**Hand-over after the kebab shop visit: self-carving gas doner grill**

The customer runs busy doner counters. Carving beside the fire is hot, skilled work, and slice thickness changes with whoever holds the knife. They want a countertop gas doner kebab cutting robot that grills, slices and keeps the meat warm. We expect to sell 150 a year.

**Meat and cutting**
- Stack on a vertical spit: up to 120 kg, 520 mm across, 750 mm high. Allow 40 N m to turn it.
- Slices from 1 to 8 mm, set by the operator, and even on an uneven stack. Allow 50 N on the knife.
- One full-height strip every 10 s. The core left over is at most 90 mm across.

**Heat**
- Two rows of five gas burners, each with its own control, and each shutting off if its flame dies.
- As the stack shrinks, staff bring the heat at least 180 mm closer by hand.
- Cut meat is held at 65 °C.

**Site**
- Counter space 1,150 wide, 1,300 deep and 1,500 mm high, with everything that sticks out. At most 160 kg empty.
- 230 V earthed socket, 1,300 W. Natural gas at 20 mbar, on a G1/2 hose.
- Hot fat, steam and wet cloths every day. The trays for meat and fat lift out without tools.
- Staff reach in from the front. Moving parts must not crush a hand, and a stop button must be in reach.

**Money and shop**
- Works cost: EUR 6,000.
- We are a stainless catering-equipment shop with a small machine shop. There is no money for dies or moulds, and only one of our milling machines takes work longer than 600 mm.

---

**What the stack and the knife ask**

- The stack weighs 120 × 9.81 = 1,180 N. The knife pushes it with 50 N at any height.
- A 520 stack shrinks to a 90 core, so the distance from knife to spit must change by more than 215 mm, and the stroke must exceed 750 mm.
- Staff stand at the front, with fat and heat in the middle. The electronics and the feed and lift drives belong at the side, behind covers.

**Layout: who moves, the meat or the knife?**

1. **The knife comes to the meat.** Moving the spit would put 120 kg on a slide and change its distance from the fire at every cut. A bought six-axis arm would alone exceed the cost aim. I use a column on the left that feeds toward the meat, an arm that runs down it, and a round blade. With the turning spit, that makes four driven axes.

2. **The spit is held at both ends.** Standing free, a 16 mm square bar with 50 N applied at the top of the meat, 847 mm up, would bend 50 × 847³ / (3 × 193,000 × 5,461) = 9.6 mm, more than the thickest slice. So a portal of 40 × 40 × 1.5 tube carries a top arm with a drop pin. Lifting the pin frees the spit.

3. **The burners slide, in a V.** Five burners at 165 pitch reach from 322 to 1,118 above the bench. The meat stands from 342 to 1,092. Each row is turned 30 degrees to face the spit. The box runs on two 16 mm rods with four ball bushes, and a sprung pin locks it in 18 notches 14 apart.

**Four driven axes**

4. **Feed: 310 mm on a 16 × 5 ball screw.** A 0.45 N m closed-loop stepper costs less than a servo, and 60 mm/s needs only 720 rpm. Its driver is set to 1.2 of 2 A, so it pushes 0.27 × 2π × 0.9 / 0.005 = 305 N at most. The arm, a 33.7 × 2 tube, then sees 300 × 416 / 1,491 = 84 MPa. Two size 20 rails with four blocks guide the column.

5. **Lift: 845 mm on a toothed belt.** At 300 mm/s the feed's type of screw, with its 5 mm lead, would turn at 3,600 rpm. Whipping limits a 16 mm screw about 950 long to some 2,260 rpm, so it loses. A 0.64 N m servo through 5:1 on a 38.2 mm pulley gives about 0.64 × 5 × 0.95 / 0.0191 = 160 N. Arm and head weigh an estimated 8 kg, so raising them takes 78 N, and the rest accelerates them. On the way down their weight helps the cut. A belt does not hold a load, so the servo has a brake.

6. **Knife: 160 mm blade at 4,000 rpm.** The motor gives 0.35 N m, or 4.4 N at the edge. Whether that is enough in cold meat must be tested. The blade leans 12 degrees. A guard covers its upper part, and a chute turns the slice over so that it falls before the arm.

7. **Spit: 50:1 worm reducer.** It holds position for the cut without a brake. The 4.5 N m stepper could overload the 40 N m reducer, so its current is limited. A 30204 taper bearing, rated 31 kN, takes the 1.2 kN, and a 6004 steadies the shaft.

**Even slices from an uneven stack**

8. **A sprung ski leads the blade.** A fixed feed path would cut thick and thin on a lopsided stack. The ski touches the meat 15 mm under the edge and swings up to 11 degrees. While cutting it hangs about 115 below its pivot, so one degree is 2.0 mm. An angle sensor reports it, and the feed corrects the depth. This also covers the arm's own give, estimated at 3.4 mm under 50 N.

**Fat, heat and hands**

9. **The pan drains forward.** It falls 1 degree, or 11 mm over its length, into the meat tray. The spit's hub lifts off a square, then the pan lifts over the shaft. The tray rests on a closed deck over a 500 W heater with thermostat and cut-out.

10. **Hot mesh hangs.** At 600 °C an 835 mm mesh grows about 9 mm. It is fixed at the top only, and its lower edge slides between two strips with 12 mm of room.

11. **Closing gaps.** At full feed the column's back comes within 25 mm of the cabinet. A 20 mm pressure-sensitive pad there trips the safety relay. The splash deflector hangs loose and can rise 50 mm if it comes down on a hand. With the lift fully down, 111 mm stay between the head's shield and the tray inserts.

**Making 150 a year without dies**

- *Covers, boxes, tray, pan, cabinet:* 304 sheet, mostly 0.8 to 1.2 mm, laser-cut and folded. Louvres and the tray inserts' holes are punched with turret tools.
- *Frame:* sawn 304 tube, drilled in jigs and TIG-welded.
- *Feed bed and column spine:* the two long pieces with rail seats. Both seats of each are milled in one set-up on the long milling machine, the spine's after welding.
- *Saddle, supports, spindle block, top clamp:* 6061-T6, milled from bar or block. Castings would need patterns.
- *Column sole:* S355 plate. *Spine and crown:* S235. All are painted and stand behind covers.
- *Spit shaft, spindle, hub, collar, drop pin:* turned from 304 bar.
- *Bought:* motors, drivers, reducers, rails, screw, belt, bearings, blade, burners, taps, screen, safety parts.

**Cables and gas**

- Four cables go from the cabinet through a chain of 70 mm radius in the low housing, then under its skirt into the column. One continues through a chain of 35 mm radius to the arm, where a plug lets the head come off.
- One manifold feeds ten flanged taps, ten 6 mm copper tubes and ten 1.3 mm jets. Each tap has a flame-failure device.

**Assembly and service**

1. Weld the frame; fit nuts, feet and spit drive.
2. Build column and feed on a stand, where the sole's bolts are in reach, and bolt the unit on.
3. Fit housing, cabinet and tray heater.
4. Build the gas train with its burners on a jig, leak-test it, put it into the burner box from the back, and set the box with its rods on the brackets.
5. Build the head on the arm, fit the column's front cover, bolt the arm to the carriage, and plug it in.
6. Close the column; lay in pan, hub, tray and spit; fit the top arm and drop its pin.

A hatch in the low housing reaches the feed motor and, at full feed, three grease nipples.

**Check against the brief**

- *Stack 520 × 750:* met. At 260 radius it clears the mesh by 82 mm with the burners back. Above 300 across, staff must set the deflector open.
- *120 kg:* to be tested. The bearing carries it, but the meat rests on a 54 mm disc, at 1,180 / 2,034 = 0.58 MPa, and may sink over it. A 40 mm disc would load it with 1.2 MPa. There is no room for a wider one: at full feed the ski comes within 30 of the axis, 3 off the disc's rim. With all the load on its rim, the 5 mm thick disc sees 6 × 1,180 × 19 / (64 × 5²) = 84 MPa. It has to be tried under a full stack.
- *Spit 40 N m:* met. The 16 mm bar sees 40,000 / (0.208 × 16³) = 47 MPa in shear, against about 118 for annealed 304 when cold, and less when hot. The knife adds up to 0.193 × 50 × 955 / 683 = 13 MPa of bending, and the drive's 60 N m peak gives 70 in shear. A 12 mm bar would see 111, and 167 at the peak, and cold-drawn bar would soften at its welds.
- *Slices 1 to 8 mm:* the geometry allows 10 from the top to the foot of a full-width stack; evenness to be tested.
- *Knife 50 N:* met for arm and lift; the edge gives as stated. Even at the feed's 300 N the arm sees 84 MPa, against about 205 for annealed 304, and the lift has 160 − 78 = 82 N to spare upward.
- *Strip in 10 s:* 2 × 845 / 300 + 2 × 50 / 60 = 7.3 s before acceleration; to be tested.
- *Core 90 mm:* not shown. The edge comes within 38 mm of the axis, which leaves about 76, or 83 if the arm gives its full 3.4 mm. Spit and portal give too; how much has to be worked out, and the core measured.
- *Ten burners, own control, flame failure:* met. They are lit by hand.
- *Heat 180 mm closer:* met; 238 mm of travel brings each mesh 206 closer, measured square to it.
- *65 °C:* the thermostat covers 30 to 110 °C; whether 500 W holds the meat at 65 is to be tested.
- *Size:* open until guard, cord and hose are drawn. Without them the machine is 1,013 wide, about 1,144 deep and, with the deflector pushed up, 1,386 high.
- *160 kg:* undecided until the guard is designed. Without it the estimate is 120 to 137 kg; to be weighed with it.
- *1,300 W:* met. The supplies are bought with an efficiency of at least 85%, so heater and both supplies at full output draw at most 500 + 650 / 0.85 = 1,265 W. A 600 W heater would bring that to 1,365.
- *20 mbar, G1/2:* inlet met; burner output to be tested.
- *Trays out without tools:* met. The tray only rests on its deck, and the pan comes free once pin, spit and hub are lifted off by hand.
- *Wet cloths and fat:* the cabinet has gaskets, a drip edge and IP54 filters, but the spit's motor has only the pan above it; to be tested.
- *Hands:* missed in places. The pad, the loose deflector and the 111 mm gap protect a hand, though a forearm needs 120. But over the tray's front rim the head's shield leaves only 256 − 186 = 70 mm, where a hand needs 100. The deflector, risen its full 50, leaves 227 + 50 − 186 = 91 there, and about 8 less when set open. With the burners forward, full feed brings the deflector's wing within about 23 mm of a mesh, and beside the column the carriage comes down to 14 mm above the low housing. The blade's lower edge is open, so staff must stop the machine before reaching there. A guard round the front and the open sides must keep hands out of all these places, with a door that stays locked until blade and axes stand still. It has 23 kg, 137 mm of width and 156 mm of depth, less cord and hose, to fit in. The stop button is on the column's front, with the start button and the screen. The column moves, so the guard must enclose it: these three must go outside, and the gas taps must be in reach there too.
- *EUR 6,000:* not costed; this has to be done, guard included, before release. The feed stepper, folded sheet and catalogue drives serve it.

One more trade-off: the deflector is short, and stays more than 30 mm above the tray's rim when the lift is fully down. If it were 60 mm longer, it would dip inside the rim, and the last 60 mm of lift could be allowed only at a feed of 100 or more. The edge would then be at most 248 from the axis, so the first cut at the foot of a stack of 260 radius would be at least 12 mm deep. The bar it hangs on is short too, or it would strike a hand before the sheet had risen its 50 mm. Whether the short sheet stops the splashes has to be tested.

**Open points**

- The model that follows still has both buttons and the screen on the column, and no guard.
- The guard, the disc's trial under a full stack, the core's size and the costing hold up its release. Heater and deflector can still be changed on the trial machine.

design.py (build123d, millimetres) builds the pieces and their assembly, and ends with product, the parts list, where each made piece names the folder of its shop programs. Its other words: bodies: what moves as one, the first standing still; joins: how the copies of a body hold; joints: a tree, each at 0 in the pose drawn; stops: copies that meet at the end of a range; couples: gears, screws, belts and cables; springs: their two ends; cables: drawn only; order: each copy with the way it comes from, and how far; show: about six seconds of the product at work; carries: the load of its use; yearly: how many are made in a year; spec: the ratings, loads, sizes and flows of such a product; drives: what moves each axis; tools: tool points with their payload; unit: two parts of one bought reducer or screw. Part 1 of 6:

FILE: design.py
"""Gas doner cutting robot: two rows of five burners, and four driven axes (feed, lift, knife, spit)."""
import math
from functools import cache

from build123d import *


# Sizes are measured from the bench under the spit. A pair is (from, to).
RIGHT, LEFT, BACK, FRONT, UP, DOWN = (1, 0, 0), (-1, 0, 0), (0, 1, 0), (0, -1, 0), (0, 0, 1), (0, 0, -1)
PITCH = {3: 0.5, 4: 0.7, 5: 0.8, 6: 1, 8: 1.25, 10: 1.5, 12: 1.75}
FINE = {20: 1.5}
CLEAR = {3: 3.4, 4: 4.5, 5: 5.5, 6: 6.6, 8: 9, 10: 11}
RIVET_NUT = {6: (9, 14), 8: (11, 16), 10: (13, 20)}  # hole, length
SHEET_CLEAR, SHEET_PILOT = 3.9, 2.7  # for ST3.5 sheet screws
GRIP = 0.012  # interference of a bearing ring or a pin in its seat
LIGHT, THIN, SKIN = 0.8, 1, 1.2  # sheet of plain covers and the cabinet; of the boxes and the column; of the housing and head
SEAT_DEEP, SEAT_SPARE, SEAT_END = 1, 2, 9  # a milled seat, against whose outer shoulder a rail is set


def grid(firsts, seconds):
    return [(a, b) for a in firsts for b in seconds]


def square(centre, a, b=None):
    return grid((centre[0] - a / 2, centre[0] + a / 2), (centre[1] - (b or a) / 2, centre[1] + (b or a) / 2))


def row(first, pitch, count):
    return [first + k * pitch for k in range(count)]


def around(centre, size):
    return (centre - size / 2, centre + size / 2)


def on(origin, z=UP, x=None):
    """A place with its z and x along the given ways."""
    return Plane(origin, x_dir=x or (BACK if z[0] else RIGHT), z_dir=z).location


# Frame
TUBE, TUBE_WALL, TUBE_R = 40, 1.5, 2
FOOT_D, FOOT_H = 32, 35
BASE_Z, BASE_TOP = FOOT_H + TUBE / 2, FOOT_H + TUBE
RIGHT_X, LEFT_X, PORTAL_LEFT_X, PORTAL_Y, PORTAL_Z = 372, -328, -342, 551, 1205
FRAME_FRONT, FRAME_BACK, FRAME_RIGHT = -323, PORTAL_Y + TUBE / 2, RIGHT_X + TUBE / 2
UPPER_Z, UPPER_TOP, POST_Y = 208, 228, -24
CROSS_Y, BEARER_X, STUB_Y = (-280, -75), 110, (POST_Y, 480)
FEET = [(RIGHT_X, 75), (LEFT_X, 75), (335, CROSS_Y[0]), (-270, CROSS_Y[0]), (130, PORTAL_Y), (-270, PORTAL_Y)]
LEDGE_W, LEDGE_H, PAN_Z, PAN_FALL, CROSS_LEDGE_Y = 20, 10, 167, 1, 250  # ledges and pan fall 1 degree toward the tray
LAMP_PORT_Z, PLUG_D, RIGHT_PLUG_Z, LEFT_PLUG_Z, BEAM_PORT_X = 1186, 18, 217, 1158, 70

# Top arm
ARM_D, ARM_WALL, CAP_T = 33.7, 2, 1.5
TOP_ARM_Z, TOP_ARM_Y = 1248, (-17, 586)
CLAMP_Y, CLAMP_Z, CLAMP_W, CLAMP_NECK, CLAMP_STEP = (500, 586), (1201, 1279), 94, 50, 1243
CLAMP_BORE, CLAMP_CHAMFER, CLAMP_LEAD = 34, 2, 1
CLAMP_BOLTS, CLAMP_SCREWS = grid((-36, 36), (PORTAL_Y,)), grid((0,), (523, 555))
SLEEVE_D, SLEEVE_Z, DROP_PIN_D, DROP_PIN_Z = 22, (1229, 1277), 16, 1191

# Spit
SPIT, SPIT_TIP, SPIT_Z, DISC_D, DISC_Z = 16, 10, (245, 1188), 54, 337  # at full feed the ski passes 3 off the disc
HUB_D, HUB_Z, HUB_ROOF, HUB_GROOVE, COLLAR, COLLAR_D, COLLAR_H, BOSS_D = 80, (175, 216), 182, (-5, -4), 48, 62, 12, 36
HUB_SKIRT = 3  # its wall turns clear of the pan's collar, wherever the pan lies
DRIVE_Z, DRIVE_T, WORM_X, WORM_Z, WORM_RATIO = 130, 8, 40, 93.5, 50
REDUCER_BOLTS = square((0, 0), 53)  # size 40 worm reducer: M6 on a circle of 75
HOUSING_D, HOUSING_TOP, TAPER_Z, STEADY_Z = 62, 180, 154, 136
SPIT_MOTOR_Y, NEMA34 = 70, 69.6

# Feed axis
FEED = 310
HOUSE_X, HOUSE_Y, HOUSE_TOP, HOUSE_SKIRTS = (-437, -346.8), (-301, 530), 228, (58, 172)
BED_X, BED_T, BED_Y, BED_Z = -360, 12, (-295, 526), (40, 225)
BED_BACK, FEED_RAIL_X = BED_X + BED_T, BED_X + SEAT_DEEP
FEED_AT = (BED_X, BED_Y[0], BED_Z[0])
FEED_RAIL_Z, FEED_RAIL_L, FEED_BLOCK_Y = (85, 195), 500, (-251, -171)
FEED_RAIL_HOLES = grid(row(BED_Y[0] + 10, 60, 9), FEED_RAIL_Z)
FEED_BLOCK_HOLES = [p for c in grid(FEED_BLOCK_Y, FEED_RAIL_Z) for p in square(c, 36, 32)]
BED_BOLTS = grid((-120, 0, 110, 235, 490), (BASE_Z,))
STUB_BOLT_Z, STUB_WALL, HORN_T, HORN_W, HORN_TOP = 125, 3, 20, 22, 165
HORN_BOLTS = grid((BED_Y[0] + HORN_T / 2,), (118, 152))
SCREW_X, SCREW_Z, SCREW_Y, SCREW_L, LEAD = -391, 140, 205, 393, 5
SADDLE_X, SADDLE_Y, SADDLE_Z, SADDLE_FLOOR, CHANNEL, SADDLE_SINK = (-425, -389), (-277, -131), (56, 217), -413, 66, 11
RECESS_X, RECESS_Y, GREASE_NOTCH = -421.5, (-224, -171), (4, 20)  # the cables' way down the saddle; room for a grease gun
NUT_Y, BUMPER_L = (-171, -131), 14
NUT_BLOCK_HOLES, NUT_HOLES = square((-157, SCREW_Z), 12, 42), square((SCREW_X, SCREW_Z), 26.87)
FIXED_Y, LOOSE_Y, MOUNT_Y, NEMA23 = (203, 221), (-201, -185), (269, 281), 47.14
CAP_GAP = 0.5  # the thrust bearings stand proud of their block, so the cap clamps their outer rings
SUPPORT_HOLES = grid((sum(FIXED_Y) / 2, sum(LOOSE_Y) / 2), around(SCREW_Z, 46))
MOUNT_HOLES, BEARING_CAP_HOLES = grid((sum(MOUNT_Y) / 2,), around(SCREW_Z, 30)), square((SCREW_X, SCREW_Z), 26, 28)
FEED_SENSOR_Y, FEED_MOTOR_L = -155, 62
GALLERIES, GREASE_PORTS = grid((-397,), FEED_RAIL_Z), grid(around(sum(FEED_BLOCK_Y) / 2, 12), FEED_RAIL_Z)
HATCH_Y, HATCH_Z, HATCH_STUDS = (146, 520), (62, 194), grid((156, 510), (70, 165))
HOUSE_SCREWS, CABLE_PORTS, PORT = grid((105, 312, 375), (200,)), grid((-389,), (241, 425)), (20, 60)
LOOP_X, LOOP_BLOCK_Z, LOOP_PITCH, RISE_Y, LOOP_CABLES = -425.3, (64, 140), 7.5, -208.5, (7, 6, 5, 7)
CHAIN_H, CHAIN_END_L, CHAIN_SCREWS, BLOCK_LUG, PLATE_T = 15, 28, (-16, -6), 10.5, 2  # both cable chains
FEED_CHAIN_X, FEED_CHAIN_R, FEED_CHAIN_Y, TROUGH_Y = -412.5, 70, (290, -45), (250, 455)  # the chain's fixed and moving end
TROUGH_TOP = SADDLE_Z[1] - 2 * FEED_CHAIN_R - CHAIN_H
TROUGH_SCREWS, CHAIN_PLATE_SCREWS = grid((305, 435), (76,)), grid((-407,), (-171, -140))
LOOP_SCREWS = grid((RISE_Y - BLOCK_LUG, RISE_Y + 3 * LOOP_PITCH + BLOCK_LUG), LOOP_BLOCK_Z)
ROW_X, ROW_Z, ROW_Y, REAR_PITCH, REAR_CABLES = -385, 215, (230, 403), 11, (7, 3, 7, 7, 3)  # under each port a block holds the cables clear of the chain
ROW_SCREWS = grid((ROW_Y[0] - BLOCK_LUG, ROW_Y[0] + 3 * LOOP_PITCH + BLOCK_LUG, ROW_Y[1] - BLOCK_LUG, ROW_Y[1] + 4 * REAR_PITCH + BLOCK_LUG), (ROW_Z,))
FEED_CHAIN_W = 3 * LOOP_PITCH + 14

# Column
LIFT = 845  # ends with the blade's edge 3 under the top of the spit's disc
COL_X, COL_Y, COL_Z, COL_R, COL_SEAM = (-563, -439), (-329, -168), (36, 1267), 7, -250
COLUMN_AT = (COL_X[0], COL_Y[0], COL_Z[0])
COL_IN_X, COL_IN_Y, COL_ROOF = (COL_X[0] + THIN, COL_X[1] - THIN), (COL_Y[0] + THIN, COL_Y[1] - THIN), COL_Z[1] - SKIN
PILLAR_X, PILLAR_Y, PILLAR_Z, PILLAR_BEVEL, PILLAR_SCREW = (-394, -370), -289, 232, 35, [(-244, 270)]
CAP_SCREWS = [*grid((-554,), (-306, -268, -194)), *grid((-536, -505, -473), (-319,)), *grid((-449,), (-307, -275, -247))]
PANEL_Z, PANEL_X, STOP_Z, START_Z, SCREEN_Z, SCREEN = (640, 873), -503, 851, 665, 757, (62, 103)
PANEL_SCREWS, SCREEN_STUDS = grid((-310,), (654, 856)), square((PANEL_X, SCREEN_Z), 68, 114)
SOLE_Z, TONGUE_Y, CROWN_T, SOLE_BOLTS = (44, 56), -296, 8, grid((-407.5,), (-251, -211, -171))
SOLE_DOWELS, DOWEL_OUT = grid((-407.5,), (-265, -157)), 7
DOWEL_SLOT, DOWEL_DEEP = (6.05, 7), DOWEL_OUT + 0.5  # the front dowel locates the sole, and the rear one clocks it in a slot
COVER_LEVELS = (sum(SOLE_Z) / 2, COL_ROOF - CROWN_T / 2)
FRONT_COVER_Y, BACK_COVER_Y, BACK_COVER_X = (-290, -258), -215, (-510, -538)  # x at the sole, and at the crown
SPINE_X, SPINE_Y, SPINE_WALL = (-555, -475), (-279, -239), 5
LIFT_RAIL_X, LIFT_RAIL_Z, LIFT_RAIL_L, LIFT_BLOCK_Z = (-537, -493), 240, 980, (1117.5, 1180)
LIFT_RAIL_Y = SPINE_Y[1] - SEAT_DEEP
LIFT_RAIL_HOLES = grid(LIFT_RAIL_X, row(LIFT_RAIL_Z + 10, 60, 17))
LIFT_BLOCK_HOLES = [p for c in grid(LIFT_RAIL_X, LIFT_BLOCK_Z) for p in square(c, 26)]
CARRIAGE_Y, CARRIAGE_Z, BUFFER_L, BUFFER_T = (-212, -202), (1087, 1203), 30, 5
LUG_X, BELT_X, BELT_Y, PULLEY_Z, IDLER_Z = (-485, -479), -459, -201, 207, 1239.5
BELT_W, BELT_T, PULLEY_D, PULLEY_PITCH_D, LIFT_RATIO = 15, 1.75, 37.1, 38.2, 5  # HTD 5M, 24 teeth
BELT_CLAMP_Z, BELT_PITCH, TOOTH, SLOT_TOP = 1150, 5, (3, 2.2), 1214
BUFFER_Z, NIP_GUARD, NIP_T, NIP_RELIEF = (CARRIAGE_Z[0] - LIFT - BUFFER_T, CARRIAGE_Z[1]), (36, 27), 8, (5, CARRIAGE_Y[0] - BELT_Y)  # the relief clears the upper rail block
NIP_Z = (BUFFER_Z[0] - NIP_T, BUFFER_Z[1] + BUFFER_T)
GEARBOX_BOLTS, BELT_CLAMP_HOLES = square((BELT_Y, PULLEY_Z), 36.77), square((BELT_X, BELT_CLAMP_Z), 22, 44)
LIFT_CHAIN_X, LIFT_CHAIN_Y, POST_Z, POST_SCREWS = (-558, -473), -185, 1162.5, grid((-483,), (1141, 1156))  # the chain stands, with its bend on top
BRACKET_Z, CROSSING = (740, 470, 1110), (-443, 1098)  # the chain's fixed end, the knife cable's grip and the top of the chain's guide; the cable's grip beside the belt
GUIDE_W, GUIDE_DEEP = 17, 12
GEARBOX_L, GEARBOX_W, LIFT_SENSOR = 112, 60, (-515, 1180)  # a size 60 right-angle planetary gearbox, from its face
SERVO_X, SERVO_Z = LUG_X[0] - GEARBOX_L + GEARBOX_W / 2, PULLEY_Z - 60
LIFT_HOOD_X, LIFT_HOOD_Y, LIFT_HOOD_TOP, LIFT_HOOD_SCREWS = -601, -236, 243, [(-258, 225), (-200, 252)]  # on the column's left side
PAD_X, PAD_Z, PAD_STEP, PAD_T = (-561, -408), (150, 860), (-450, 234), 20  # the safety pad on the column's back
PAD_SCREWS, PAD_LEAD = [(-520, 170), *grid((-520, -425), (530, 840)), (-425, 270)], (-457, 165)
DOG_Z, DOG_GAP = 1185, 1
DOG_SCREWS = grid(LIFT_SENSOR[:1], around(DOG_Z, 16))

# Arm and head. In the head's own frame y runs along the spindle toward the meat, from the back of the guard.
HEAD = Location((0, -374, 1260), (12, 0, 0))
HEAD_W, HEAD_TOP, HEAD_UNDER, HEAD_FRONT, HEAD_BOTTOM, HEAD_STEP = 100, 35, -48, -537, 1109, -448
HEAD_IN, HEAD_FLANGE, HEAD_BASE_T = HEAD_W / 2 - SKIN, 18, 5


def head(y, z):
    """Where a point of the head's frame lies in the machine's y and z."""
    p = (HEAD * Pos(0, y, z)).position
    return (p.Y, p.Z)


def head_level(y, z):
    """The height at the machine's y of the head's plane z."""
    (y0, z0), (y1, z1) = head(0, z), head(-100, z)
    return z0 + (y - y0) * (z1 - z0) / (y1 - y0)


ARM_SEAT, ARM_X, ARM_R, ARM_END, ARM_FLANGE_T, ARM_PORT_X = -41, -416, 70, 47, 8, -39
ARM_Y, ARM_Z = head(ARM_SEAT, HEAD_UNDER - ARM_D / 2)
ARM_AT, HEAD_AT = (ARM_X, CARRIAGE_Y[0] - ARM_FLANGE_T, ARM_Z), (0, HEAD_FRONT, HEAD_BOTTOM)
ARM_BOLTS = square((ARM_X, ARM_Z), 22, 60)
HEAD_LOUVRES, HEAD_LOUVRE = row(1143, 31, 4), (52, 15, 4)
FAN_AT, FAN_HOLES, GRILLE_RINGS = (-123.5, -13.6), 50, (19.5, 24.5, 29.5)
SIDE_SCREWS = [head(-149, 24), head(-84, 24), head(-8, 24), (-526, 1178), (-459, 1178), (-525, 1119), (-459, 1119)]
COVER_SCREWS, SHIELD_SCREWS = [(0, -13)], grid((-25, 25), (1130,))
SHIELD_Z, SHIELD_ROOT, SHIELD_TIP = (1101, 1193), 62, (92, -499)
GUARD_D, GUARD_T, GUARD_SHEET, GUARD_DEEP, GUARD_SCREW_Z = 168, 3, 1.5, 11, 71
BLOCK_W, BLOCK_L, BASE_L, BLADE_D, BLADE_Y, SPINDLE_FLATS = 60, 86, 74, 160, 8, 9.9
BLOCK_BOLTS, BLOCK_BOLT_Z, FLOOR_BOLTS, GUARD_BOLTS = grid((-23, 23), (-34.5,)), 12, grid((-20, 20), (-66,)), grid((-22, 22), (-10, 20))
KNIFE_BEARING_Y, PRELOAD, STUB, JAW_D, JAW_L = (-44, -19), 1.6, (-59, -49), 20, 10  # hub, jaws and hub of the coupling are each JAW_L long
GUARD_UNDER, GUARD_BORE, GUARD_LUG, GUARD_RIM = -20, 140, (20, 4), 6.5
CHUTE_W, CHUTE_BACK, CHUTE_TIP, CHUTE_END = 100, -22, (6.5, -37), -58
FOLLOWER_AT, FOLLOWER_SWING, FOLLOWER_T, CHEEK_X, FLAG_L = (-22, 23.5), 11, 3, 53, 16  # the cheeks' inner faces
SKI_AT, SKI_W, SKI_ANGLE, EAR_X, EAR_L = (14.2, -96.3), 20, 37, 57, 8  # the ski's heel
SPRING_WIRE, SPRING_D, SPRING_COILS, SPRING_FREE, SPRING_L = 1.2, 10, 22, 43, 60  # the follower's spring; lengths inside its hooks
SPRING_AT, EYE_D, EYE_W = (-CHEEK_X - FOLLOWER_T - PLATE_T / 2, -47, -40.5), 3, 7  # where its lower hook bears; the two eyes
DEFLECTOR_LEAN = 7
DEFLECTOR = Location((HEAD_W / 2, -431.5, 1284), (DEFLECTOR_LEAN, 0, 0))
DEFLECTOR_W, DEFLECTOR_Z, DEFLECTOR_WING, HINGE_AT, HINGE_Z = 102, (-214, 33), 170, (7.5, 6.5), (-74, -24)
DEFLECTOR_T = 1.5
YIELD, BAR_X, BAR_Y, BAR_SHOULDER, LUG_T, LUG_Z = 50, (36, 56), (2, 5), 4, 3, (HINGE_Z[1], -145)  # the deflector hangs loose on a bar, and gives way upward

# Burner box. In a face's own frame the mesh lies in y = 0 and the burners behind it.
FIRE_X, FIRE_Y, FIRE_Z, FIRE_SEAM, FIRE_FLOOR_T = (-272, 352), (253, 505), (290, 1140), 272, 2
FIRE_AT = (0, FIRE_Y[0], FIRE_Z[0])
FACE_AT, FACE_ANGLE, FACE_WALL, FACE_SPAN, MESH_W, MESH_PITCH = (113, 330), 30, 9, (-119, 92), 184, 5
MESH_Z, MESH_PLAY, CLIP_SCREW_Y = (302, 1137), 0.5, 6  # the mesh hangs, and grows 9 at 600 C
FACES = {side: Location((side * FACE_AT[0], FACE_AT[1], 0), (0, 0, -side * FACE_ANGLE)) for side in (1, -1)}
BURNER_Z, PLAQUE, PLAQUE_Y, BURNER_SCREWS = row(390, 165, 5), (156, 136), 8, grid((-42, 42), (80.5,))
PROBE_Z, PROBE_TIP = 79, (4.5, 58)  # the thermocouple's tip stands in the flame, 2 off the plaque and 10 inside its edge
ROOF_SCREWS, ROOF_SIDE_SCREWS, SHOULDER_SCREW, EAR = grid((-100, -8, 78), (32,)), grid((306, 457), (1130,)), (259, 265), (262, 240)
ROOF_TAB_H, ROOF_TAB_W, ROOF_TAB_HOLE = 11, (16, 24), 3.5  # in the middle, and on the shoulders
TAP_Y, TAP_X, TAP_HOLES, KNOB_D = (310, 404), 334, 33, 50
HANDLE_Y, HANDLE_Z, HANDLE_OUT = 440, (437, 523), 60
MANIFOLD_Z, INLET_X, INLET_Z, INLET_D, INLET_R, JET_AT, GAS_TUBE_D, GAS_TUBE_R = (325, 1080), 225, 347, 21.3, 42, (82, 62), 6, 12
TAP_INLET, TAP_OUTLET, TAP_FLANGE, FLANGE_T, FLANGE_HOLES, TUBE_SEAT, BACK_T = 17, 25, (18, 46), 4.5, 34, 6, 0.6
FLANGE_THREAD, FLANGE_DRILL = 6.8, 8.1  # depths of the M4 holes in a tap's bush
BACK_SCREWS = grid((FIRE_X[0] + 12, FIRE_X[1] - 12), (330, 715, 1100))
ROD_X, ROD_Z, ROD_D, ROD_Y, BRACKET_T = (-250, 262), 246, 16, (144, 505), 3
NOTCH_PITCH, NOTCHES, LOCK_AT = 14, 18, (342, 395, 250)
SLIDE = NOTCH_PITCH * (NOTCHES - 1)
SLIDER_Y = (ROD_Y[0] + SLIDE, ROD_Y[1])
SLIDER_BOLTS = [p for x in ROD_X for p in square((x, sum(SLIDER_Y) / 2), 24, 80)]
STRIP_BOLTS, CARRIER_BOLTS, CARRIER_X = grid((374,), (158, 220, 434, 494)), grid((165, 235, 435, 485), (211,)), -328
SLIDE_AT = (0, ROD_Y[0], ROD_Z)

# Tray and pan
TRAY_X, TRAY_Y, TRAY_Z, TRAY_BACK_TOP = (-323, 391), (-398, -52), (118, 186), 153  # the back wall passes under the pan's lip
TRAY_AT = (TRAY_X[0], TRAY_Y[0], TRAY_Z[0])
WARMER_LEFT, WARMER_BACK, WARMER_BOTTOM = -317, -58, 47
WARMER_LOUVRES, WARMER_LOUVRE, LOUVRE_Z = row(-336, 72, 4), (54, 16, 5), 96
DIAL_X, LAMP_X, DIAL_Z, DIAL_HOLE, TICK_R, TICK = 320, 259, 85, 8, 28, (2.5, 1.5)
INSERT, INSERT_TOP, INSERT_HOLE, INSERT_PITCH, FINGER_D = (352, 340), 145, 6, (24.7, 13.6), 16
HEATER_Y, HEATER_Z, HEATER_X, HEATER_D = (-285, -165), 104, (-200, 250), 8.5
WARMER_SCREWS, DECK_SCREWS, DECK_Z = grid((-290, 310), CROSS_Y), grid((-200, 180, 300), (110,)), TRAY_Z[0] - LIGHT
HOOD_SCREWS = grid((WARMER_LEFT + 8, TRAY_X[1] - 8), (-361,))
PAN_X, PAN_Y, PAN_H, PAN_LIP = (-315, 341), (-70, 560), 29, 10

# Cabinet
CAB_X, CAB_Y, CAB_Z = (-588, -375), (167, 571), (195, 849)
CABINET_AT = (CAB_X[0], CAB_Y[0], HOUSE_TOP)
SKIRT_SCREWS, CABINET_FEET = grid((-553, -470), (206,)), grid((-426, -406), (200, 517))
DOOR_SCREWS, STAY_Z = grid((CAB_Y[0] + 12, CAB_Y[1] - 12), (250, 530, 810)), 820
CHASSIS_X, CHASSIS_Y, CHASSIS_Z, CHASSIS_T = -393.5, (195, 530), (262, 800), 1
MODULES = {"Drive supply": ((460, 670), (225, 124, 41)), "Logic supply": ((345, 735), (99, 82, 30)),  # middle; length, width, height
           "Feed driver": ((235, 470), (118, 34, 76)), "Lift driver": ((305, 470), (118, 44, 96)),
           "Knife driver": ((375, 470), (96, 28, 60)), "Spit driver": ((445, 470), (118, 44, 86))}
BOARD_AT, BOARD, BOARD_HOLES, STANDOFF = (300, 620), (160, 100), grid((-75, 0, 75), (-45, 45)), 10
DIN_Z, DIN_Y = 325, (215, 465)
DIN_UNITS = {"Breaker": (245, 36, 70), "Contactor": (287, 45, 80), "Second contactor": (333, 45, 80), "Safety relay": (368, 22.5, 100), "Terminals": (417, 72, 45)}  # y, width, height
CAB_FAN, MAIN_SWITCH, GLAND, EARTH_AT = (-490, 740), (-510, 420), (-510, 290), (500, DIN_Z)
DOOR_EARTH, FRAME_EARTH_Y, TIE_SCREW = (520, 339), ROW_Y[1] + 4 * REAR_PITCH, (424, 242)
DOOR_WRAP, DOOR_GAP, GASKET, DRIP_EDGE = 14, 1.6, (16, 2), 10
AIR_INLET, INLET_FILTER, FAN_FILTER, FILTER_T = (369, 330), (150, 130), (90, 71.5), 10  # a filter's size, and the pitch of its screws
PLUG_Y, PLUG_R = 675, 18.5
BOARD_T = 1.6
HEADERS = {"J1": (-35, -42), "J8": (58, -42), "J7": (42, -42), "J6": (20, -42), "J2": (-55, 42), "J3": (-35, 42), "J9": (-16, 42), "J4": (22, 42), "J5": (52, 42)}


# ---------------------------------------------------------------- features
BASE = (Align.CENTER, Align.CENTER, Align.MIN)
CUT = Mode.SUBTRACT


def about(datum):
    """Builds a piece about its datum, from sizes that are measured in the machine."""
    return Locations(-Vector(datum))


def point(way, level, spot):
    """The point at that level along the axis of way; spot gives the other two coordinates."""
    k = [abs(v) for v in way].index(1)
    return (*spot[:k], level, *spot[k:])


def block(x, y, z, mode=Mode.ADD):
    with Locations(tuple(sum(span) / 2 for span in (x, y, z))):
        Box(*(abs(b - a) for a, b in (x, y, z)), mode=mode)


def rounds(way, level, spots, d, length, mode=Mode.ADD):
    with Locations(*[on(point(way, level, spot), way) for spot in spots]):
        Cylinder(d / 2, length, align=BASE, mode=mode)


def holes(way, level, spots, d, depth):
    rounds(way, level, spots, d, depth, CUT)


def tapped(way, level, spots, m, depth):
    """Blind threads, drilled three pitches deeper."""
    holes(way, level, spots, m, depth)
    holes(way, level, spots, round(m - PITCH[m] + 0.01, 1), depth + 3 * PITCH[m])


def outline(plane, corners):
    """A face through corners (a, b) or (a, b, radius)."""
    ends = []
    for before, here, after in zip([corners[-1], *corners], corners, [*corners[1:], corners[0]]):
        p, radius = Vector(here[:2]), here[2] if len(here) > 2 else 0
        u, v = (Vector(before[:2]) - p).normalized(), (Vector(after[:2]) - p).normalized()
        half = math.radians(u.get_angle(v)) / 2
        reach = radius / math.tan(half) if radius else 0
        ends.append((p + u * reach, p + (u + v).normalized() * (radius / math.sin(half) - radius) if radius else None, p + v * reach))
    with BuildSketch(plane) as sketch:
        with BuildLine():
            for (start, middle, end), following in zip(ends, [*ends[1:], ends[0]]):
                if middle is not None:
                    ThreePointArc(start, middle, end)
                if (following[0] - end).length > 1e-6:
                    Line(end, following[0])
        make_face()
    return sketch.sketch


def prism(way, span, corners, mode=Mode.ADD):
    """An outline extruded along RIGHT (corners are y, z), BACK (x, z) or UP (x, y)."""
    plane = {RIGHT: Plane.YZ.offset(min(span)), BACK: Plane.XZ.offset(-min(span)), UP: Plane.XY.offset(min(span))}[way]
    add(extrude(outline(plane, corners), abs(span[1] - span[0]), dir=way, mode=Mode.PRIVATE), mode=mode)


def oblong(a, b, radius=0):
    return [(a[0], b[0], radius), (a[1], b[0], radius), (a[1], b[1], radius), (a[0], b[1], radius)]


def folded(way, span, path, t, radius=None):
    """Sheet that follows path, with its thickness on the left of it; inside radius one thickness, or a corner's third number."""
    points = [Vector(p[:2]) for p in path]
    lefts = [(b - a).normalized().rotate(Axis.Z, 90) for a, b in zip(points, points[1:])]
    face, back = [], []
    for p, given, m, n in zip(points, path, [lefts[0], *lefts], [*lefts, lefts[-1]]):
        q, turn, r = p + (m + n) * (t / (1 + m.dot(n))), m.cross(n).Z, given[2] if len(given) > 2 else radius or t
        near, far = (0, 0) if abs(turn) < 1e-9 else (r + t, r) if turn > 0 else (r, r + t)
        face.append((p.X, p.Y, near))
        back.append((q.X, q.Y, far))
    prism(way, span, face + back[::-1])


def turned(corners, mode=Mode.ADD):
    """A section of (radius, z) corners revolved about z."""
    add(revolve(outline(Plane.XZ, corners), Axis.Z, mode=Mode.PRIVATE), mode=mode)


def ring(bore, d, z, lead=0, mode=Mode.ADD):
    """A ring or disc over z, its outer edges chamfered by lead."""
    rim = [(d / 2 - lead, z[0]), (d / 2, z[0] + lead), (d / 2, z[1] - lead), (d / 2 - lead, z[1])] if lead else [(d / 2, z[0]), (d / 2, z[1])]
    turned([(bore / 2, z[0]), *rim, (bore / 2, z[1])], mode)


def hexagon(flats, z, mode=Mode.ADD):
    r = flats / math.sqrt(3)
    prism(UP, z, [(r * math.cos(k * math.pi / 3), r * math.sin(k * math.pi / 3)) for k in range(6)], mode)


def section(way, length, w=TUBE, h=TUBE, wall=TUBE_WALL, r=TUBE_R, mitres=(0, 0)):
    """Square tube from the origin along way. A mitre of 1 leaves that end longer by half the width, to be sawn off; see mitre()."""
    span = (-w / 2 * abs(mitres[0]), length + w / 2 * abs(mitres[1]))
    prism(way, span, oblong(around(0, w), around(0, h), r))
    prism(way, span, oblong(around(0, w - 2 * wall), around(0, h - 2 * wall), max(r - wall, 0)), CUT)


def mitre(at, facing):
    """Saws off all that lies beyond a point, square to facing."""
    with Locations(Plane(at, z_dir=facing)):
        Box(3 * TUBE, 3 * TUBE, 2 * TUBE, align=BASE, mode=CUT)


def bent(path, d, wall, radius):
    """Round tube or rod along the corners of path."""
    with BuildLine() as line:
        FilletPolyline(*path, radius=radius)
    with BuildSketch(Plane(path[0], z_dir=Vector(path[1]) - Vector(path[0]))) as end:
        Circle(d / 2)
        if wall:
            Circle(d / 2 - wall, mode=CUT)
    add(sweep(end.sketch, line.wire(), mode=Mode.PRIVATE))


def mirrored(half):
    """A path that is symmetric about x = 0, from its right half, which runs outward."""
    return [(-c[0], *c[1:]) for c in half[::-1]] + half


def seats(rails, width, span):
    """The (across, along) spans of the seats of two rails."""
    ends = (span[0] - SEAT_END, span[1] + SEAT_END)
    return [((rails[0] - width / 2, rails[0] + width / 2 + SEAT_SPARE), ends), ((rails[1] - width / 2 - SEAT_SPARE, rails[1] + width / 2), ends)]


def louvres(places, size, t):
    """Punched hoods on the sheet's outer face, open toward -y of each place."""
    length, width, height = size
    with BuildPart() as hood:
        prism(RIGHT, around(0, length), [(-width / 2, 0), (width / 2, 0), (-width / 2, height)])
        prism(BACK, around(0, width), [(-length / 2, 0), (length / 2, 0), (length / 2 - height, height), (height - length / 2, height)], Mode.INTERSECT)
    with Locations(*places):
        add(hood.part)
    with Locations(*[place * Pos(0, 0, -t) for place in places]):
        add(hood.part, mode=CUT)


def threads(way, level, spots, m, depth, male=False, pitch=None):
    """Thread entries of a bought piece."""
    return [{"male": male, "d": m, "pitch": pitch or PITCH[m], "from": list(p := point(way, level, s)), "to": list(Vector(p) + Vector(way) * depth)} for s in spots]


MIDDLE = [(0, 0)]


# ---------------------------------------------------------------- standard parts
@cache
def make_standard(name):
    """Screws, nuts, washers and dowels by their standard's name."""
    kind, size = name.split()
    d, length = (*map(float, size.lstrip("M").split("x")), 0)[:2]
    key = {3: 2.5, 4: 3, 5: 4, 6: 5, 8: 6}.get(d)
    with BuildPart() as p:
        if kind == "ISO4762":
            r = {3: 5.5, 4: 7, 5: 8.5, 6: 10, 8: 13}[d] / 2
            turned([(0, -length), (d / 2 - 0.4, -length), (d / 2, 0.4 - length), (d / 2, 0), (r, 0), (r, 0.9 * d), (r - 0.1 * d, d), (0, d)])
            hexagon(key, (0.45 * d, d), CUT)
        elif kind == "ISO7380":
            r, h = {3: 5.7, 4: 7.6, 5: 9.5, 6: 10.5, 8: 14, 10: 17.5}[d] / 2, 0.55 * d
            turned([(0, -length), (d / 2 - 0.4, -length), (d / 2, 0.4 - length), (d / 2, 0), (r, 0), (r, 0.15 * h), (0.8 * r, 0.6 * h), (0.45 * r, h), (0, h)])
            hexagon(0.62 * d, (0.35 * h, h), CUT)
        elif kind == "TAPPING":
            r, h = 0.95 * d, 0.8 * d
            turned([(0, -length), (0.1 * d, -length), (d / 2, 0.8 * d - length), (d / 2, 0), (r, 0), (r, h, 0.55 * h), (0, h)])
            block(around(0, 0.9 * d), around(0, 0.2 * d), (0.45 * h, h), CUT)
            block(around(0, 0.2 * d), around(0, 0.9 * d), (0.45 * h, h), CUT)
        elif kind == "ISO4026":
            ring(0, d, (-length, 0), 0.4)
            hexagon(d / 2, (-0.4 * length, 0), CUT)
        elif kind == "ISO4032":
            hexagon({3: 5.5, 4: 7, 8: 13}[d], (0, {3: 2.4, 4: 3.2, 8: 6.8}[d]))
            holes(UP, 0, MIDDLE, d, d)
        elif kind == "ISO7040":
            hexagon(16, (0, 8.4))
            ring(d, 15, (8.4, 11.4))
            holes(UP, 0, MIDDLE, d, 8.4)
        elif kind == "ISO7089":
            ring(1.05 * d, 2 * d, (0, 0.2 * d))
        elif kind == "ISO2338":
            ring(0, d, (0, length), 0.4)
        elif kind == "STANDOFF":
            ring(d, 4.2, (0, length))
    return p.part


@cache
def make_ring(bore, d, width):
    """Bearing rings, seals, bushes, bumpers and spacers, standing on z = 0."""
    with BuildPart() as p:
        ring(bore, d, (0, width), lead := min(0.3, (d - bore) / 8))
        chamfer([e for e in p.edges().filter_by(GeomType.CIRCLE) if e.radius < bore / 2 + 0.01], lead)
    return p.part


@cache
def make_o_ring(bore, cord):
    with BuildPart() as p:
        Torus((bore + cord) / 2, cord / 2)
    return p.part


def make_lip_seal(bore, d, width):
    """The lip and the rubber jacket are drawn free, a little into shaft and bore."""
    return make_ring(bore - 0.3, d + 0.3, width)


def race(bore, d):
    return round(bore + 0.32 * (d - bore), 1)


def make_inner_ring(bore, d, width):
    return make_ring(bore, race(bore, d), width)


def make_outer_ring(bore, d, width):
    return make_ring(race(bore, d) + 0.1, d, width)


@cache
def make_taper_cup():
    with BuildPart() as p:
        turned([(18, 0), (23.5, 0), (23.5, 12), (20.8, 12)])
    return p.part


@cache
def make_taper_cone():
    with BuildPart() as p:
        turned([(10, 1.25), (18.27, 1.25), (21.1, 13.4), (16, 15.25), (10, 15.25)])
    return p.part


@cache
def make_nut(m, flats, height):
    """Fine-thread panel and lock nuts."""
    with BuildPart() as p:
        hexagon(flats, (0, height))
        holes(UP, 0, MIDDLE, m, height)
    return p.part


@cache
def make_rivet_nut(m):
    with BuildPart() as p:
        ring(m, RIVET_NUT[m][0], (-RIVET_NUT[m][1], 0))
    return p.part


@cache
def make_weld_stud(m, length):  # ISO 13918 PT
    with BuildPart() as p:
        ring(0, m + 1.5, (0, 1))
        ring(0, m, (0, length), 0.4)
    return p.part


@cache
def make_stud(m, length):
    with BuildPart() as p:
        ring(0, m, (0, length))
    return p.part


@cache
def make_earth_stud():
    with BuildPart() as p:
        turned([(0, 0), (4, 0), (4, 1), (2, 1), (2, 12), (0, 12)])
    return p.part


@cache
def make_key(width, length):
    """DIN 6885 A, lying along z."""
    with BuildPart() as p:
        prism(RIGHT, (0, width), oblong(around(0, width), around(0, length), width / 2))
    return p.part


@cache
def make_foot():
    with BuildPart() as p:
        turned([(0, 0), (FOOT_D / 2 - 1, 0, 2), (FOOT_D / 2, FOOT_H, 2), (5, FOOT_H), (5, FOOT_H + 25), (0, FOOT_H + 25)])
    return p.part


@cache
def make_hole_plug():
    r = PLUG_D / 2
    with BuildPart() as p:
        turned([(0, 0.4), (r - 0.5, 0.4), (r - 0.5, -7), (r - 0.1, -7), (r + 0.35, -2.2), (r - 0.1, -1.6), (r - 0.1, 0), (r + 1.5, 0), (r + 1, 0.8), (0, 0.8)])
        with PolarLocations(r, 8):
            block(around(0, 3), around(0, 3), (-7, 0), CUT)  # between the spring fingers
    return p.part


@cache
def make_grommet(hole, bore, t):
    with BuildPart() as p:
        r = hole / 2
        turned([(bore / 2, -1.5), (r + 1, -1.5), (r + 1, 0), (r, 0), (r, t), (r + 1, t), (r + 1, t + 1.5), (bore / 2, t + 1.5)])
    return p.part


RAILS = {15: (15, 5.3, 28, 34, 61.4, 26, 26, 4), 20: (17.5, 8.5, 30, 44, 77.5, 36, 32, 5)}  # rail height, sink; block height, width, length, holes, thread


def rail_section(size, play=0):
    w, h = size / 2 + play, RAILS[size][0] + play
    half = [(w, 0), (w, 5), (w - 2, 7), (w - 2, h - 6), (w, h - 4), (w, h)]
    return half + [(-y, z) for y, z in half[::-1]]


@cache
def make_rail(size, length):
    height, sink, *_, m = RAILS[size]
    count = int(length - 20) // 60 + 1
    spots = grid(row((length - 60 * (count - 1)) / 2, 60, count), (0,))
    with BuildPart() as p:
        prism(RIGHT, (0, length), rail_section(size))
        holes(UP, 0, spots, CLEAR[m], height)
        holes(DOWN, height, spots, 2 * m - 0.5, sink)
    return p.part


@cache
def make_rail_block(size):
    *_, height, width, length, along, across, m = RAILS[size]
    with BuildPart() as p:
        block(around(0, length), around(0, width), (4.5, height - 1))
        block(around(0, 0.65 * length), around(0, width), (4.5, height))
        rounds(UP, height - 1, grid(around(0, length - 9.5), (0,)), 7, 1)  # the sealed grease ports of the end caps
        holes(DOWN, height, grid(around(0, length - 9.5), (0,)), 3, 3)
        prism(RIGHT, around(0, length), rail_section(size, 0.03), CUT)
        holes(DOWN, height, square((0, 0), along, across), m, m + 1)
    return p.part


@cache
def make_ball_screw():
    with BuildPart() as p:
        turned([(0, -51), (5, -51), (5, -36), (6, -36), (6, 0), (8, 0), (8, SCREW_L), (5, SCREW_L), (5, SCREW_L + 11), (0, SCREW_L + 11)])
        ring(9.6, 10, (SCREW_L + 8, SCREW_L + 9.1), mode=CUT)
    return p.part


@cache
def make_circlip():
    with BuildPart() as p:
        ring(9.6, 13.2, (0, 1))
        block(around(0, 2), (0, 8), (0, 1), CUT)
    return p.part


@cache
def make_ball_nut():
    with BuildPart() as p:
        turned([(8, -10), (24, -10), (24, 0), (14, 0), (14, 40), (8, 40)])
        block(around(0, 40), around(0, 50), (-10, 40), Mode.INTERSECT)
        holes(UP, -10, square((0, 0), 26.87) + grid((0,), (-19, 19)), CLEAR[5], 10)
        holes(RIGHT, -20, [(0, -5)], 6, 7)
        holes(RIGHT, -20, [(0, -5)], 2, 20)
    return p.part


@cache
def make_nipple(m, angled):
    """DIN 71412 A, and C with its head toward -x."""
    with BuildPart() as p:
        ring(0, m, (-5.5, 0))
        hexagon(m + 1, (0, 15 if angled else 3))
        with Locations(on((-m / 2, 0, 10), LEFT) if angled else Pos(0, 0, 3)):
            turned([(0, 0), (2.4, 0), (2.4, 5), (3.25, 6), (2, 9.5), (0, 9.5)])
    return p.part


@cache
def make_coupling():
    with BuildPart() as p:
        turned([(5, 0), (12.5, 0), (12.5, 10), (11, 10), (11, 20), (12.5, 20), (12.5, 30), (4, 30), (4, 15), (5, 15)])
    return p.part


@cache
def make_jaw_hub():
    """Its two jaws stand beyond z = 0. The slit and the clamp screw are left out"""
    with BuildPart() as p:
        ring(9, JAW_D, (0, JAW_L - 1))
        for side in (-1, 1):
            block((side * 1.5, -side * JAW_D), (0, side * JAW_D), (0, JAW_L), CUT)
            block((0, side * JAW_D), around(0, 3), (0, JAW_L), CUT)
        ring(8, JAW_D, (-JAW_L, 0))
    return p.part


@cache
def make_spider():
    """Its four legs are drawn free, a little into the jaws."""
    with BuildPart() as p:
        ring(0, JAW_D - 1, (0.5, JAW_L - 0.5))
        with BuildPart(mode=Mode.INTERSECT):
            ring(0, 9, (0, JAW_L))
            with PolarLocations(0, 2, angular_range=180):
                Box(JAW_D, 3.1, JAW_L, align=BASE)
        holes(UP, 0, MIDDLE, 8.2, JAW_L)
    return p.part


@cache
def make_stator(size, length, bolts, pilot, shaft, m):
    """A square-flanged motor behind z = 0, with its encoder cap and plug; the corners are cut away for the screws."""
    with BuildPart() as p:
        prism(UP, (-length, 0), oblong(around(0, size), around(0, size), 4))
        for x, y in square((0, 0), size):
            block(around(x, size - bolts + 2.2 * m), around(y, size - bolts + 2.2 * m), (-length, -6), CUT)
        rounds(UP, 0, MIDDLE, pilot, 2)
        block(around(0, 20), (size / 2, size / 2 + 8), (4 - length, 22 - length))
        holes(DOWN, 0, square((0, 0), bolts), CLEAR[m], 6)
        holes(DOWN, 2, MIDDLE, shaft + 0.1, length - 16)
        holes(DOWN, -12, MIDDLE, size / 2 + 1, length - 42)
    return p.part


@cache
def make_rotor(size, length, shaft, out):
    with BuildPart() as p:
        rounds(DOWN, out, MIDDLE, shaft, out + length - 18.1)
        rounds(DOWN, -12.1, MIDDLE, size / 2, length - 42.2)
        block(around(0, shaft), (shaft / 2 - 0.5, shaft), (5, out), CUT)
    return p.part


@cache
def make_reducer_case():
    """Size 40 worm reducer; its upper face is z = 0."""
    drop = WORM_Z - DRIVE_Z
    with BuildPart() as p:
        prism(UP, (2 * drop, 0), oblong((-50, 71), (-50, 50), 14))
        rounds(BACK, 50, [(WORM_X, drop)], 56, 10)
        prism(BACK, (SPIT_MOTOR_Y - 12, SPIT_MOTOR_Y), oblong(around(WORM_X, 86), around(drop, 86), 6))
        holes(DOWN, 0, MIDDLE, 30.1, -2 * drop)
        holes(UP, drop - 12.1, MIDDLE, 60, 24.2)
        holes(FRONT, SPIT_MOTOR_Y, [(WORM_X, drop)], 22.1, 110.1)
        holes(FRONT, SPIT_MOTOR_Y, [(WORM_X, drop)], 73.05, 2.5)
        holes(DOWN, 0, REDUCER_BOLTS, 6, 12)
        holes(FRONT, SPIT_MOTOR_Y, square((WORM_X, drop), NEMA34), 5, 12)
    return p.part


@cache
def make_worm_wheel():
    drop = WORM_Z - DRIVE_Z
    with BuildPart() as p:
        ring(18, 30, (2 * drop - 2, 0))
        ring(18, 57, around(drop, 24))
        block((0, 11.8), around(0, 6), (2 * drop - 2, 0), CUT)
    return p.part


def flatted_bore(d, z):
    """The hollow input of a gearbox, which takes a motor shaft with a flat."""
    with BuildPart() as bore:
        ring(0, d, z)
        block(around(0, d), (d / 2 - 0.5, d), z, CUT)
    add(bore.part, mode=CUT)


@cache
def make_input_shaft(d, length, motor_shaft):
    """The worm or the bevel pinion, from 5 before the motor's face."""
    with BuildPart() as p:
        ring(0, d, (5, length))
        flatted_bore(motor_shaft, (5, 32))
    return p.part


@cache
def make_gearbox_case():
    """Right-angle planetary gearbox, size 60; its output face is x = 0, and the motor hangs under its bevel stage."""
    x, foot, r = SERVO_X - LUG_X[0], SERVO_Z - PULLEY_Z, GEARBOX_W / 2
    with BuildPart() as p:
        prism(BACK, (-r, r), [(x - r, foot), (x + r, foot), (x + r, r), (x - 5, r), (x - r, 5)])
        rounds(LEFT, 0, MIDDLE, GEARBOX_W, -x - r)
        rounds(RIGHT, 0, MIDDLE, 40, 3)
        holes(LEFT, 3, MIDDLE, 14.1, 13 - x)
        holes(LEFT, -20, MIDDLE, 36.2, 24)
        holes(UP, foot, [(x, 0)], 20.1, -foot)
        holes(UP, foot, [(x, 0)], 50.05, 2.5)
        holes(LEFT, 0, square((0, 0), 36.77), 5, 10)
        holes(UP, foot, square((x, 0), 49.5), 4, 12)
    return p.part


@cache
def make_gearbox_output():
    with BuildPart() as p:
        rounds(LEFT, 35, MIDDLE, 14, 44.9 + LUG_X[0] - SERVO_X)
        rounds(LEFT, -20.1, MIDDLE, 36, 23.8)
        block((9, 33), around(0, 5), (4, 9))  # its key
    return p.part

def flanged_rim(z):
    """Outside of a pulley for the 15 mm belt, from z. Its teeth are left plain"""
    r = PULLEY_D / 2
    return [(21, z), (21, z + 1.5), (r, z + 1.5), (r, z + 18.5), (21, z + 18.5), (21, z + 20)]


@cache
def make_drive_pulley():
    with BuildPart() as p:
        turned([(7, -18), (13.5, -18), (13.5, -10), *flanged_rim(-10), (7, 10)])
        block(around(0, 5), (0, 9.3), (-18, 10), CUT)
        holes(LEFT, 14, [(0, -14)], 5, 8)
    return p.part


@cache
def make_belt():  # its back only, without the teeth
    with BuildPart() as p:
        for r, mode in ((PULLEY_D / 2 + BELT_T, Mode.ADD), (PULLEY_D / 2, CUT)):
            prism(RIGHT, around(0, BELT_W), oblong((-r, r), (-r, IDLER_Z - PULLEY_Z + r), r), mode)
    return p.part


@cache
def make_home_switch():
    with BuildPart() as p:
        block(around(0, 40), around(0, 8), (0, 8))
        holes(UP, 0, grid((-12, 4), (0,)), CLEAR[3], 8)
        holes(DOWN, 8, grid((-12, 4), (0,)), 6, 3.5)
    return p.part


@cache
def make_screen():
    with BuildPart() as p:
        block(around(0, SCREEN[0] - 0.4), around(0, SCREEN[1] - 0.4), (-SKIN, 0))
        block(around(0, 78), around(0, 124), (-SKIN - 4, -SKIN))
        block(around(0, 56), around(0, 100), (-SKIN - 13, -SKIN))
        holes(DOWN, 0, square((0, 0), 68, 114), CLEAR[3], 8)
    return p.part


@cache
def make_stop_body():
    with BuildPart() as p:
        turned([(0, -42), (10.5, -42), (10.5, -14), (11, -14), (11, 0), (15, 0), (15, 8), (13, 16), (5, 16), (5, 4), (0, 4)])
    return p.part


@cache
def make_stop_head():
    with BuildPart() as p:
        turned([(0, 8), (4.95, 8), (4.95, 20), (16, 20), (16.5, 42, 2), (0, 42)])
    return p.part


@cache
def make_button(d, bezel, behind):
    """The start button and the tray's lamp."""
    with BuildPart() as p:
        turned([(0, -behind), (d / 2, -behind), (d / 2, 0), (bezel / 2, 0), (bezel / 2 - 1, 1.8), (d / 2 - 2, 1.8), (d / 2 - 2, 1.2), (0, 1.4)])
    return p.part


@cache
def make_fan(size, depth, bolts):
    with BuildPart() as p:
        prism(UP, (0, depth), oblong(around(0, size), around(0, size), 4))
        turned([(0.22 * size, 0), (size / 2 - 1.5, 0), (size / 2 - 1.5, depth), (0.22 * size, depth)], CUT)
        with Locations((0, 0, depth / 2)), PolarLocations(0.35 * size, 7):
            Box(0.3 * size, 0.75 * depth, 1, rotation=(50, 0, 0))
        holes(UP, 0, square((0, 0), bolts), CLEAR[4], depth)
    return p.part


@cache
def make_filter(size, bolts):
    """Its slats fall outward, toward y. The mat is left out"""
    with BuildPart() as p:
        prism(UP, (0, FILTER_T), oblong(around(0, size), around(0, size), 5))
        for y in row(8 - bolts / 2, 8, int(bolts - 20) // 8):
            prism(RIGHT, around(0, bolts - 14), [(y, 0), (y + 6, 0), (y + 16, FILTER_T), (y + 10, FILTER_T)], CUT)
        holes(UP, 0, square((0, 0), bolts), CLEAR[4], FILTER_T)
    return p.part


@cache
def make_safety_pad():
    """It stands on y = 0, and its lower end passes beside the low housing."""
    (x0, x1), (z0, z1), (x, z) = PAD_X, PAD_Z, PAD_STEP
    with BuildPart() as p:
        prism(BACK, (0, PAD_T), [(x0, z0, 5), (x, z0, 5), (x, z), (x1, z, 5), (x1, z1, 5), (x0, z1, 5)])
        holes(BACK, 0, PAD_SCREWS, 4, 6)
        holes(BACK, 0, [PAD_LEAD], 12, 2)
    return p.part


@cache
def make_tie_saddle():
    with BuildPart() as p:
        block(around(0, 50), around(0, 8), (0, 5.5))
        for x in (-20, -10, 10, 20):
            block(around(x, 5), around(0, 8), (0, 2), CUT)
        holes(UP, 0, MIDDLE, SHEET_PILOT, 5.5)
    return p.part


@cache
def make_blade():
    with BuildPart() as p:
        turned([(0, 0), (BLADE_D / 2 - 9, 0), (BLADE_D / 2, 1.9), (BLADE_D / 2, 2), (0, 2)])  # ground bevel
        with BuildPart(mode=CUT):
            ring(0, 12.05, (0, 2))
            block(around(0, 10.05), around(0, 14), (0, 2), Mode.INTERSECT)
        holes(UP, 0, grid((-22, 22), (0,)), 6, 2)  # a pin spanner holds the blade while its screw is turned
    return p.part


@cache
def make_slotted_screw(m, length, d, height):
    with BuildPart() as p:
        turned([(0, -length), (m / 2, -length), (m / 2, 0), (d / 2, 0), (d / 2, height, 0.8), (0, height)])
        with Locations(Rot(0, 0, 45)):
            block(around(0, d), around(0, 1.6), (0.55 * height, height), CUT)
    return p.part


@cache
def make_angle_sensor():
    with BuildPart() as p:
        prism(UP, (0, 10), oblong((-9.5, 20), around(0, 22), 4))
        holes(UP, 0, MIDDLE, 14.1, 8.1)
        holes(UP, 0, MIDDLE, 8.5, 10)
        holes(UP, 0, grid((15,), around(0, 9)), CLEAR[3], 10)
    return p.part


@cache
def make_sensor_rotor():
    with BuildPart() as p:
        ring(8.05, 14, (0, 8))
        block(around(0, 6), (3.05, 5), (0, 8))  # the flat that drives it
    return p.part


@cache
def make_hinge_leaf(moving):
    """Friction hinge, in the deflector's frame. The fixed leaf has the two outer knuckles and the pin."""
    (x, y), (z0, z1) = HINGE_AT, HINGE_Z
    with BuildPart() as p:
        if moving:
            block((x + 5, BAR_X[0] - BAR_SHOULDER), (BAR_Y[0], BAR_Y[0] + 2), (z0, z1 - 1))
            block((x, x + 5), (BAR_Y[0], BAR_Y[0] + 2), (z0 + 15, z1 - 15))
            rounds(UP, z0 + 15, [HINGE_AT], 9, z1 - z0 - 30)
            holes(UP, z0, [HINGE_AT], 4, z1 - z0)
        else:
            block((0, 2), (y - 1, 32), HINGE_Z)
            for z in (z0, z1 - 14.9):
                block((0, x), (y - 1, y + 1), (z, z + 14.9))
                rounds(UP, z, [HINGE_AT], 8, 14.9)
            rounds(UP, z0, [HINGE_AT], 4, z1 - z0)
    return p.part


@cache
def make_burner():
    """Infrared burner, in a face's frame: ceramic plaque, plenum and mixing tube with its air holes."""
    (w, h), rear, (x, y) = PLAQUE, FACE_WALL + THIN, JET_AT
    with BuildPart() as p:
        block(around(0, w), (PLAQUE_Y, 48), around(0, h))
        block(around(0, w + 10), (rear, rear + 1), around(0, h + 8))
        block(around(0, 100), (rear, rear + 4), (h / 2, 86))
        rounds(RIGHT, -60, [(y, 0)], 30, x + 40)
        block(around(0, w - 2), (18, 47), around(0, h - 2), CUT)
        holes(RIGHT, -58, [(y, 0)], 27, x + 30)
        block((-56, -30), (40, y), around(0, 10), CUT)
        holes(UP, -20, [(x - 40, y)], 14, 40)
        holes(LEFT, x - 20, [(y, 0)], 10, 9)
        for z in row(-56, 16, 8):
            block(around(0, w - 12), (PLAQUE_Y, 18), around(z, 1), CUT)  # the plaque's pores
        holes(BACK, rear, BURNER_SCREWS, 4, 4)
        holes(BACK, rear, [(0, PROBE_Z)], 6, 4)
    return p.part


@cache
def make_jet():
    with BuildPart() as p:
        hexagon(13, (0, 10))
        ring(0, 10, (-8, 20))
        holes(DOWN, 20, MIDDLE, 4, 26)
        holes(DOWN, 20, MIDDLE, GAS_TUBE_D + 0.1, TUBE_SEAT)
        holes(UP, -8, MIDDLE, 1.3, 3)
    return p.part


@cache
def make_union_nut():
    with BuildPart() as p:
        hexagon(12, (-7, 5))
        ring(0, 10, (5, 7))
        holes(DOWN, 0, MIDDLE, 10, 7)
        holes(UP, 0, MIDDLE, GAS_TUBE_D, 8)
    return p.part


@cache
def make_thermocouple():
    """It sits in the burner's lug, and its tip is bent down before the plaque."""
    front = PROBE_TIP[0] - FACE_WALL - THIN - 4
    with BuildPart() as p:
        bent([(0, 0, -4), (0, 0, front), (0, PROBE_Z - PROBE_TIP[1], front)], 3, 0, 4)
        turned([(0, -4), (3, -4), (3, 0), (4.5, 0), (4.5, 4), (2, 4), (2, 10), (0, 10)])
    return p.part


@cache
def make_tap_body():
    """The gas comes in by the flange toward x, and leaves by a compression joint."""
    way = [(0, -17)]
    with BuildPart() as p:
        prism(UP, (-4, 0), oblong(around(0, TAP_HOLES + 10), around(0, 10), 5))
        turned([(0, 0), (12, 0), (12, -32, 2), (9, -32), (9, -55), (6.5, -55), (6.5, -62), (4, -62), (4, -55), (0, -55)])
        rounds(RIGHT, -TAP_INLET, way, 13, 2 * TAP_INLET)
        rounds(RIGHT, -TAP_OUTLET, way, 10, TAP_OUTLET)
        prism(RIGHT, (TAP_INLET - FLANGE_T, TAP_INLET), oblong(around(0, TAP_FLANGE[1]), around(-17, TAP_FLANGE[0]), 4))
        holes(LEFT, TAP_INLET, grid(around(0, FLANGE_HOLES), (-17,)), CLEAR[4], FLANGE_T)
        holes(LEFT, TAP_INLET, way, 10, 1.15)  # for the O-ring
        holes(RIGHT, -TAP_OUTLET, way, 4, TAP_OUTLET + TAP_INLET)
        holes(RIGHT, -TAP_OUTLET, way, GAS_TUBE_D + 0.1, TUBE_SEAT)
        holes(DOWN, -4, MIDDLE, 12.1, 18)
        holes(DOWN, 0, MIDDLE, 8.1, 5)
        holes(DOWN, 0, grid(around(0, TAP_HOLES), (0,)), 4, 4)
    return p.part


@cache
def make_tap_plug():
    with BuildPart() as p:
        turned([(0, -21.95), (6, -21.95), (6, -4.05), (4, -4.05), (4, 22), (0, 22)])
        holes(BACK, -8, [(0, -17)], 4, 16)  # the gas way, across the pipes when shut
        block(around(0, 8), (2.5, 5), (8, 22), CUT)
    return p.part


def knob_socket(d, flat, z):
    with BuildPart() as socket:
        ring(0, d, z)
        block(around(0, d), (flat, d), z, CUT)
    add(socket.part, mode=CUT)


@cache
def make_gas_knob():
    with BuildPart() as p:
        turned([(0, 9), (KNOB_D / 2 - 3, 9), (KNOB_D / 2 - 3, 5), (KNOB_D / 2, 5), (KNOB_D / 2 - 1, 26, 3), (0, 26)])
        prism(RIGHT, around(0, 11), [(-20, 25), (20, 25), (18, 48, 3), (-18, 48, 3)])
        knob_socket(8, 2.5, (9, 22))
    return p.part


@cache
def make_handle():
    half = (HANDLE_Z[1] - HANDLE_Z[0]) / 2
    with BuildPart() as p:
        prism(BACK, around(0, 20), [(-half - 9, 0), (9 - half, 0), (7 - half, HANDLE_OUT - 15, 7), (half - 7, HANDLE_OUT - 15, 7), (half - 9, 0), (half + 9, 0),
                                    (half + 7, HANDLE_OUT, 14), (-half - 7, HANDLE_OUT, 14)])
        fillet([e for e in p.edges() if abs(e.center().Y) > 9.9 and e.center().Z > 1], 4)
        holes(UP, 0, grid((-half, half), (0,)), 6, 14)
    return p.part


@cache
def make_mesh():
    """Wire mesh of 1 mm wire, in a face's frame."""
    z0, z1 = MESH_Z
    across, high = MESH_W // MESH_PITCH + 1, (z1 - z0) // MESH_PITCH
    warp = [Solid.make_box(1, 1, z1 - z0, Plane((x - 0.5, 0, 0))) for x in row(-MESH_PITCH * (across - 1) / 2, MESH_PITCH, across)]
    weft = [Solid.make_box(MESH_W, 1, 1, Plane((-MESH_W / 2, 1, z))) for z in row(2, MESH_PITCH, high)]
    return Compound(warp + weft)


G_HALF = (20.955, 1.814)  # ISO 228 G1/2: diameter, pitch


@cache
def make_inlet_socket():
    with BuildPart() as p:
        hexagon(26, (0, 22))
        holes(UP, 0, MIDDLE, 15, 22)
        holes(DOWN, 22, MIDDLE, G_HALF[0], 15)
    return p.part


@cache
def make_lock_body():
    with BuildPart() as p:
        turned([(3, -27), (6, -27), (6, 0), (7.5, 0), (7.5, 2), (6, 2), (6, 22), (3, 22)])
    return p.part


@cache
def make_lock_pin():
    with BuildPart() as p:
        turned([(0, -39.5), (2.4, -39.5), (2.95, -38.8), (2.95, 22), (12, 22), (12, 30, 1), (0, 30)])
    return p.part


@cache
def make_heater():
    half, length = (HEATER_Y[1] - HEATER_Y[0]) / 2, HEATER_X[1] - HEATER_X[0]
    with BuildPart() as p:
        bent([(20, -half, 0), (-length - 60, -half, 0), (-length - 60, half, 0), (20, half, 0)], HEATER_D, 0, 40)
        rounds(RIGHT, -4, grid((-half, half), (0,)), 17, 4)
        rounds(RIGHT, 0, grid((-half, half), (0,)), 12, 14)
        rounds(RIGHT, 20, grid((-half, half), (0,)), 4, 12)
    return p.part


@cache
def make_switch_body(size, depth):
    """The thermostat and the main switch, behind their panel at z = 0."""
    with BuildPart() as p:
        prism(UP, (-depth, 0), oblong(around(0, size), around(0, 36), 3))
        holes(DOWN, 0, MIDDLE, 6.1, 15)
        holes(DOWN, 0, grid((-14, 14), (0,)), 4, 8)
    return p.part


@cache
def make_switch_shaft():
    with BuildPart() as p:
        ring(0, 6, (-15, 22))
        block(around(0, 6), (1.6, 4), (8, 22), CUT)
    return p.part
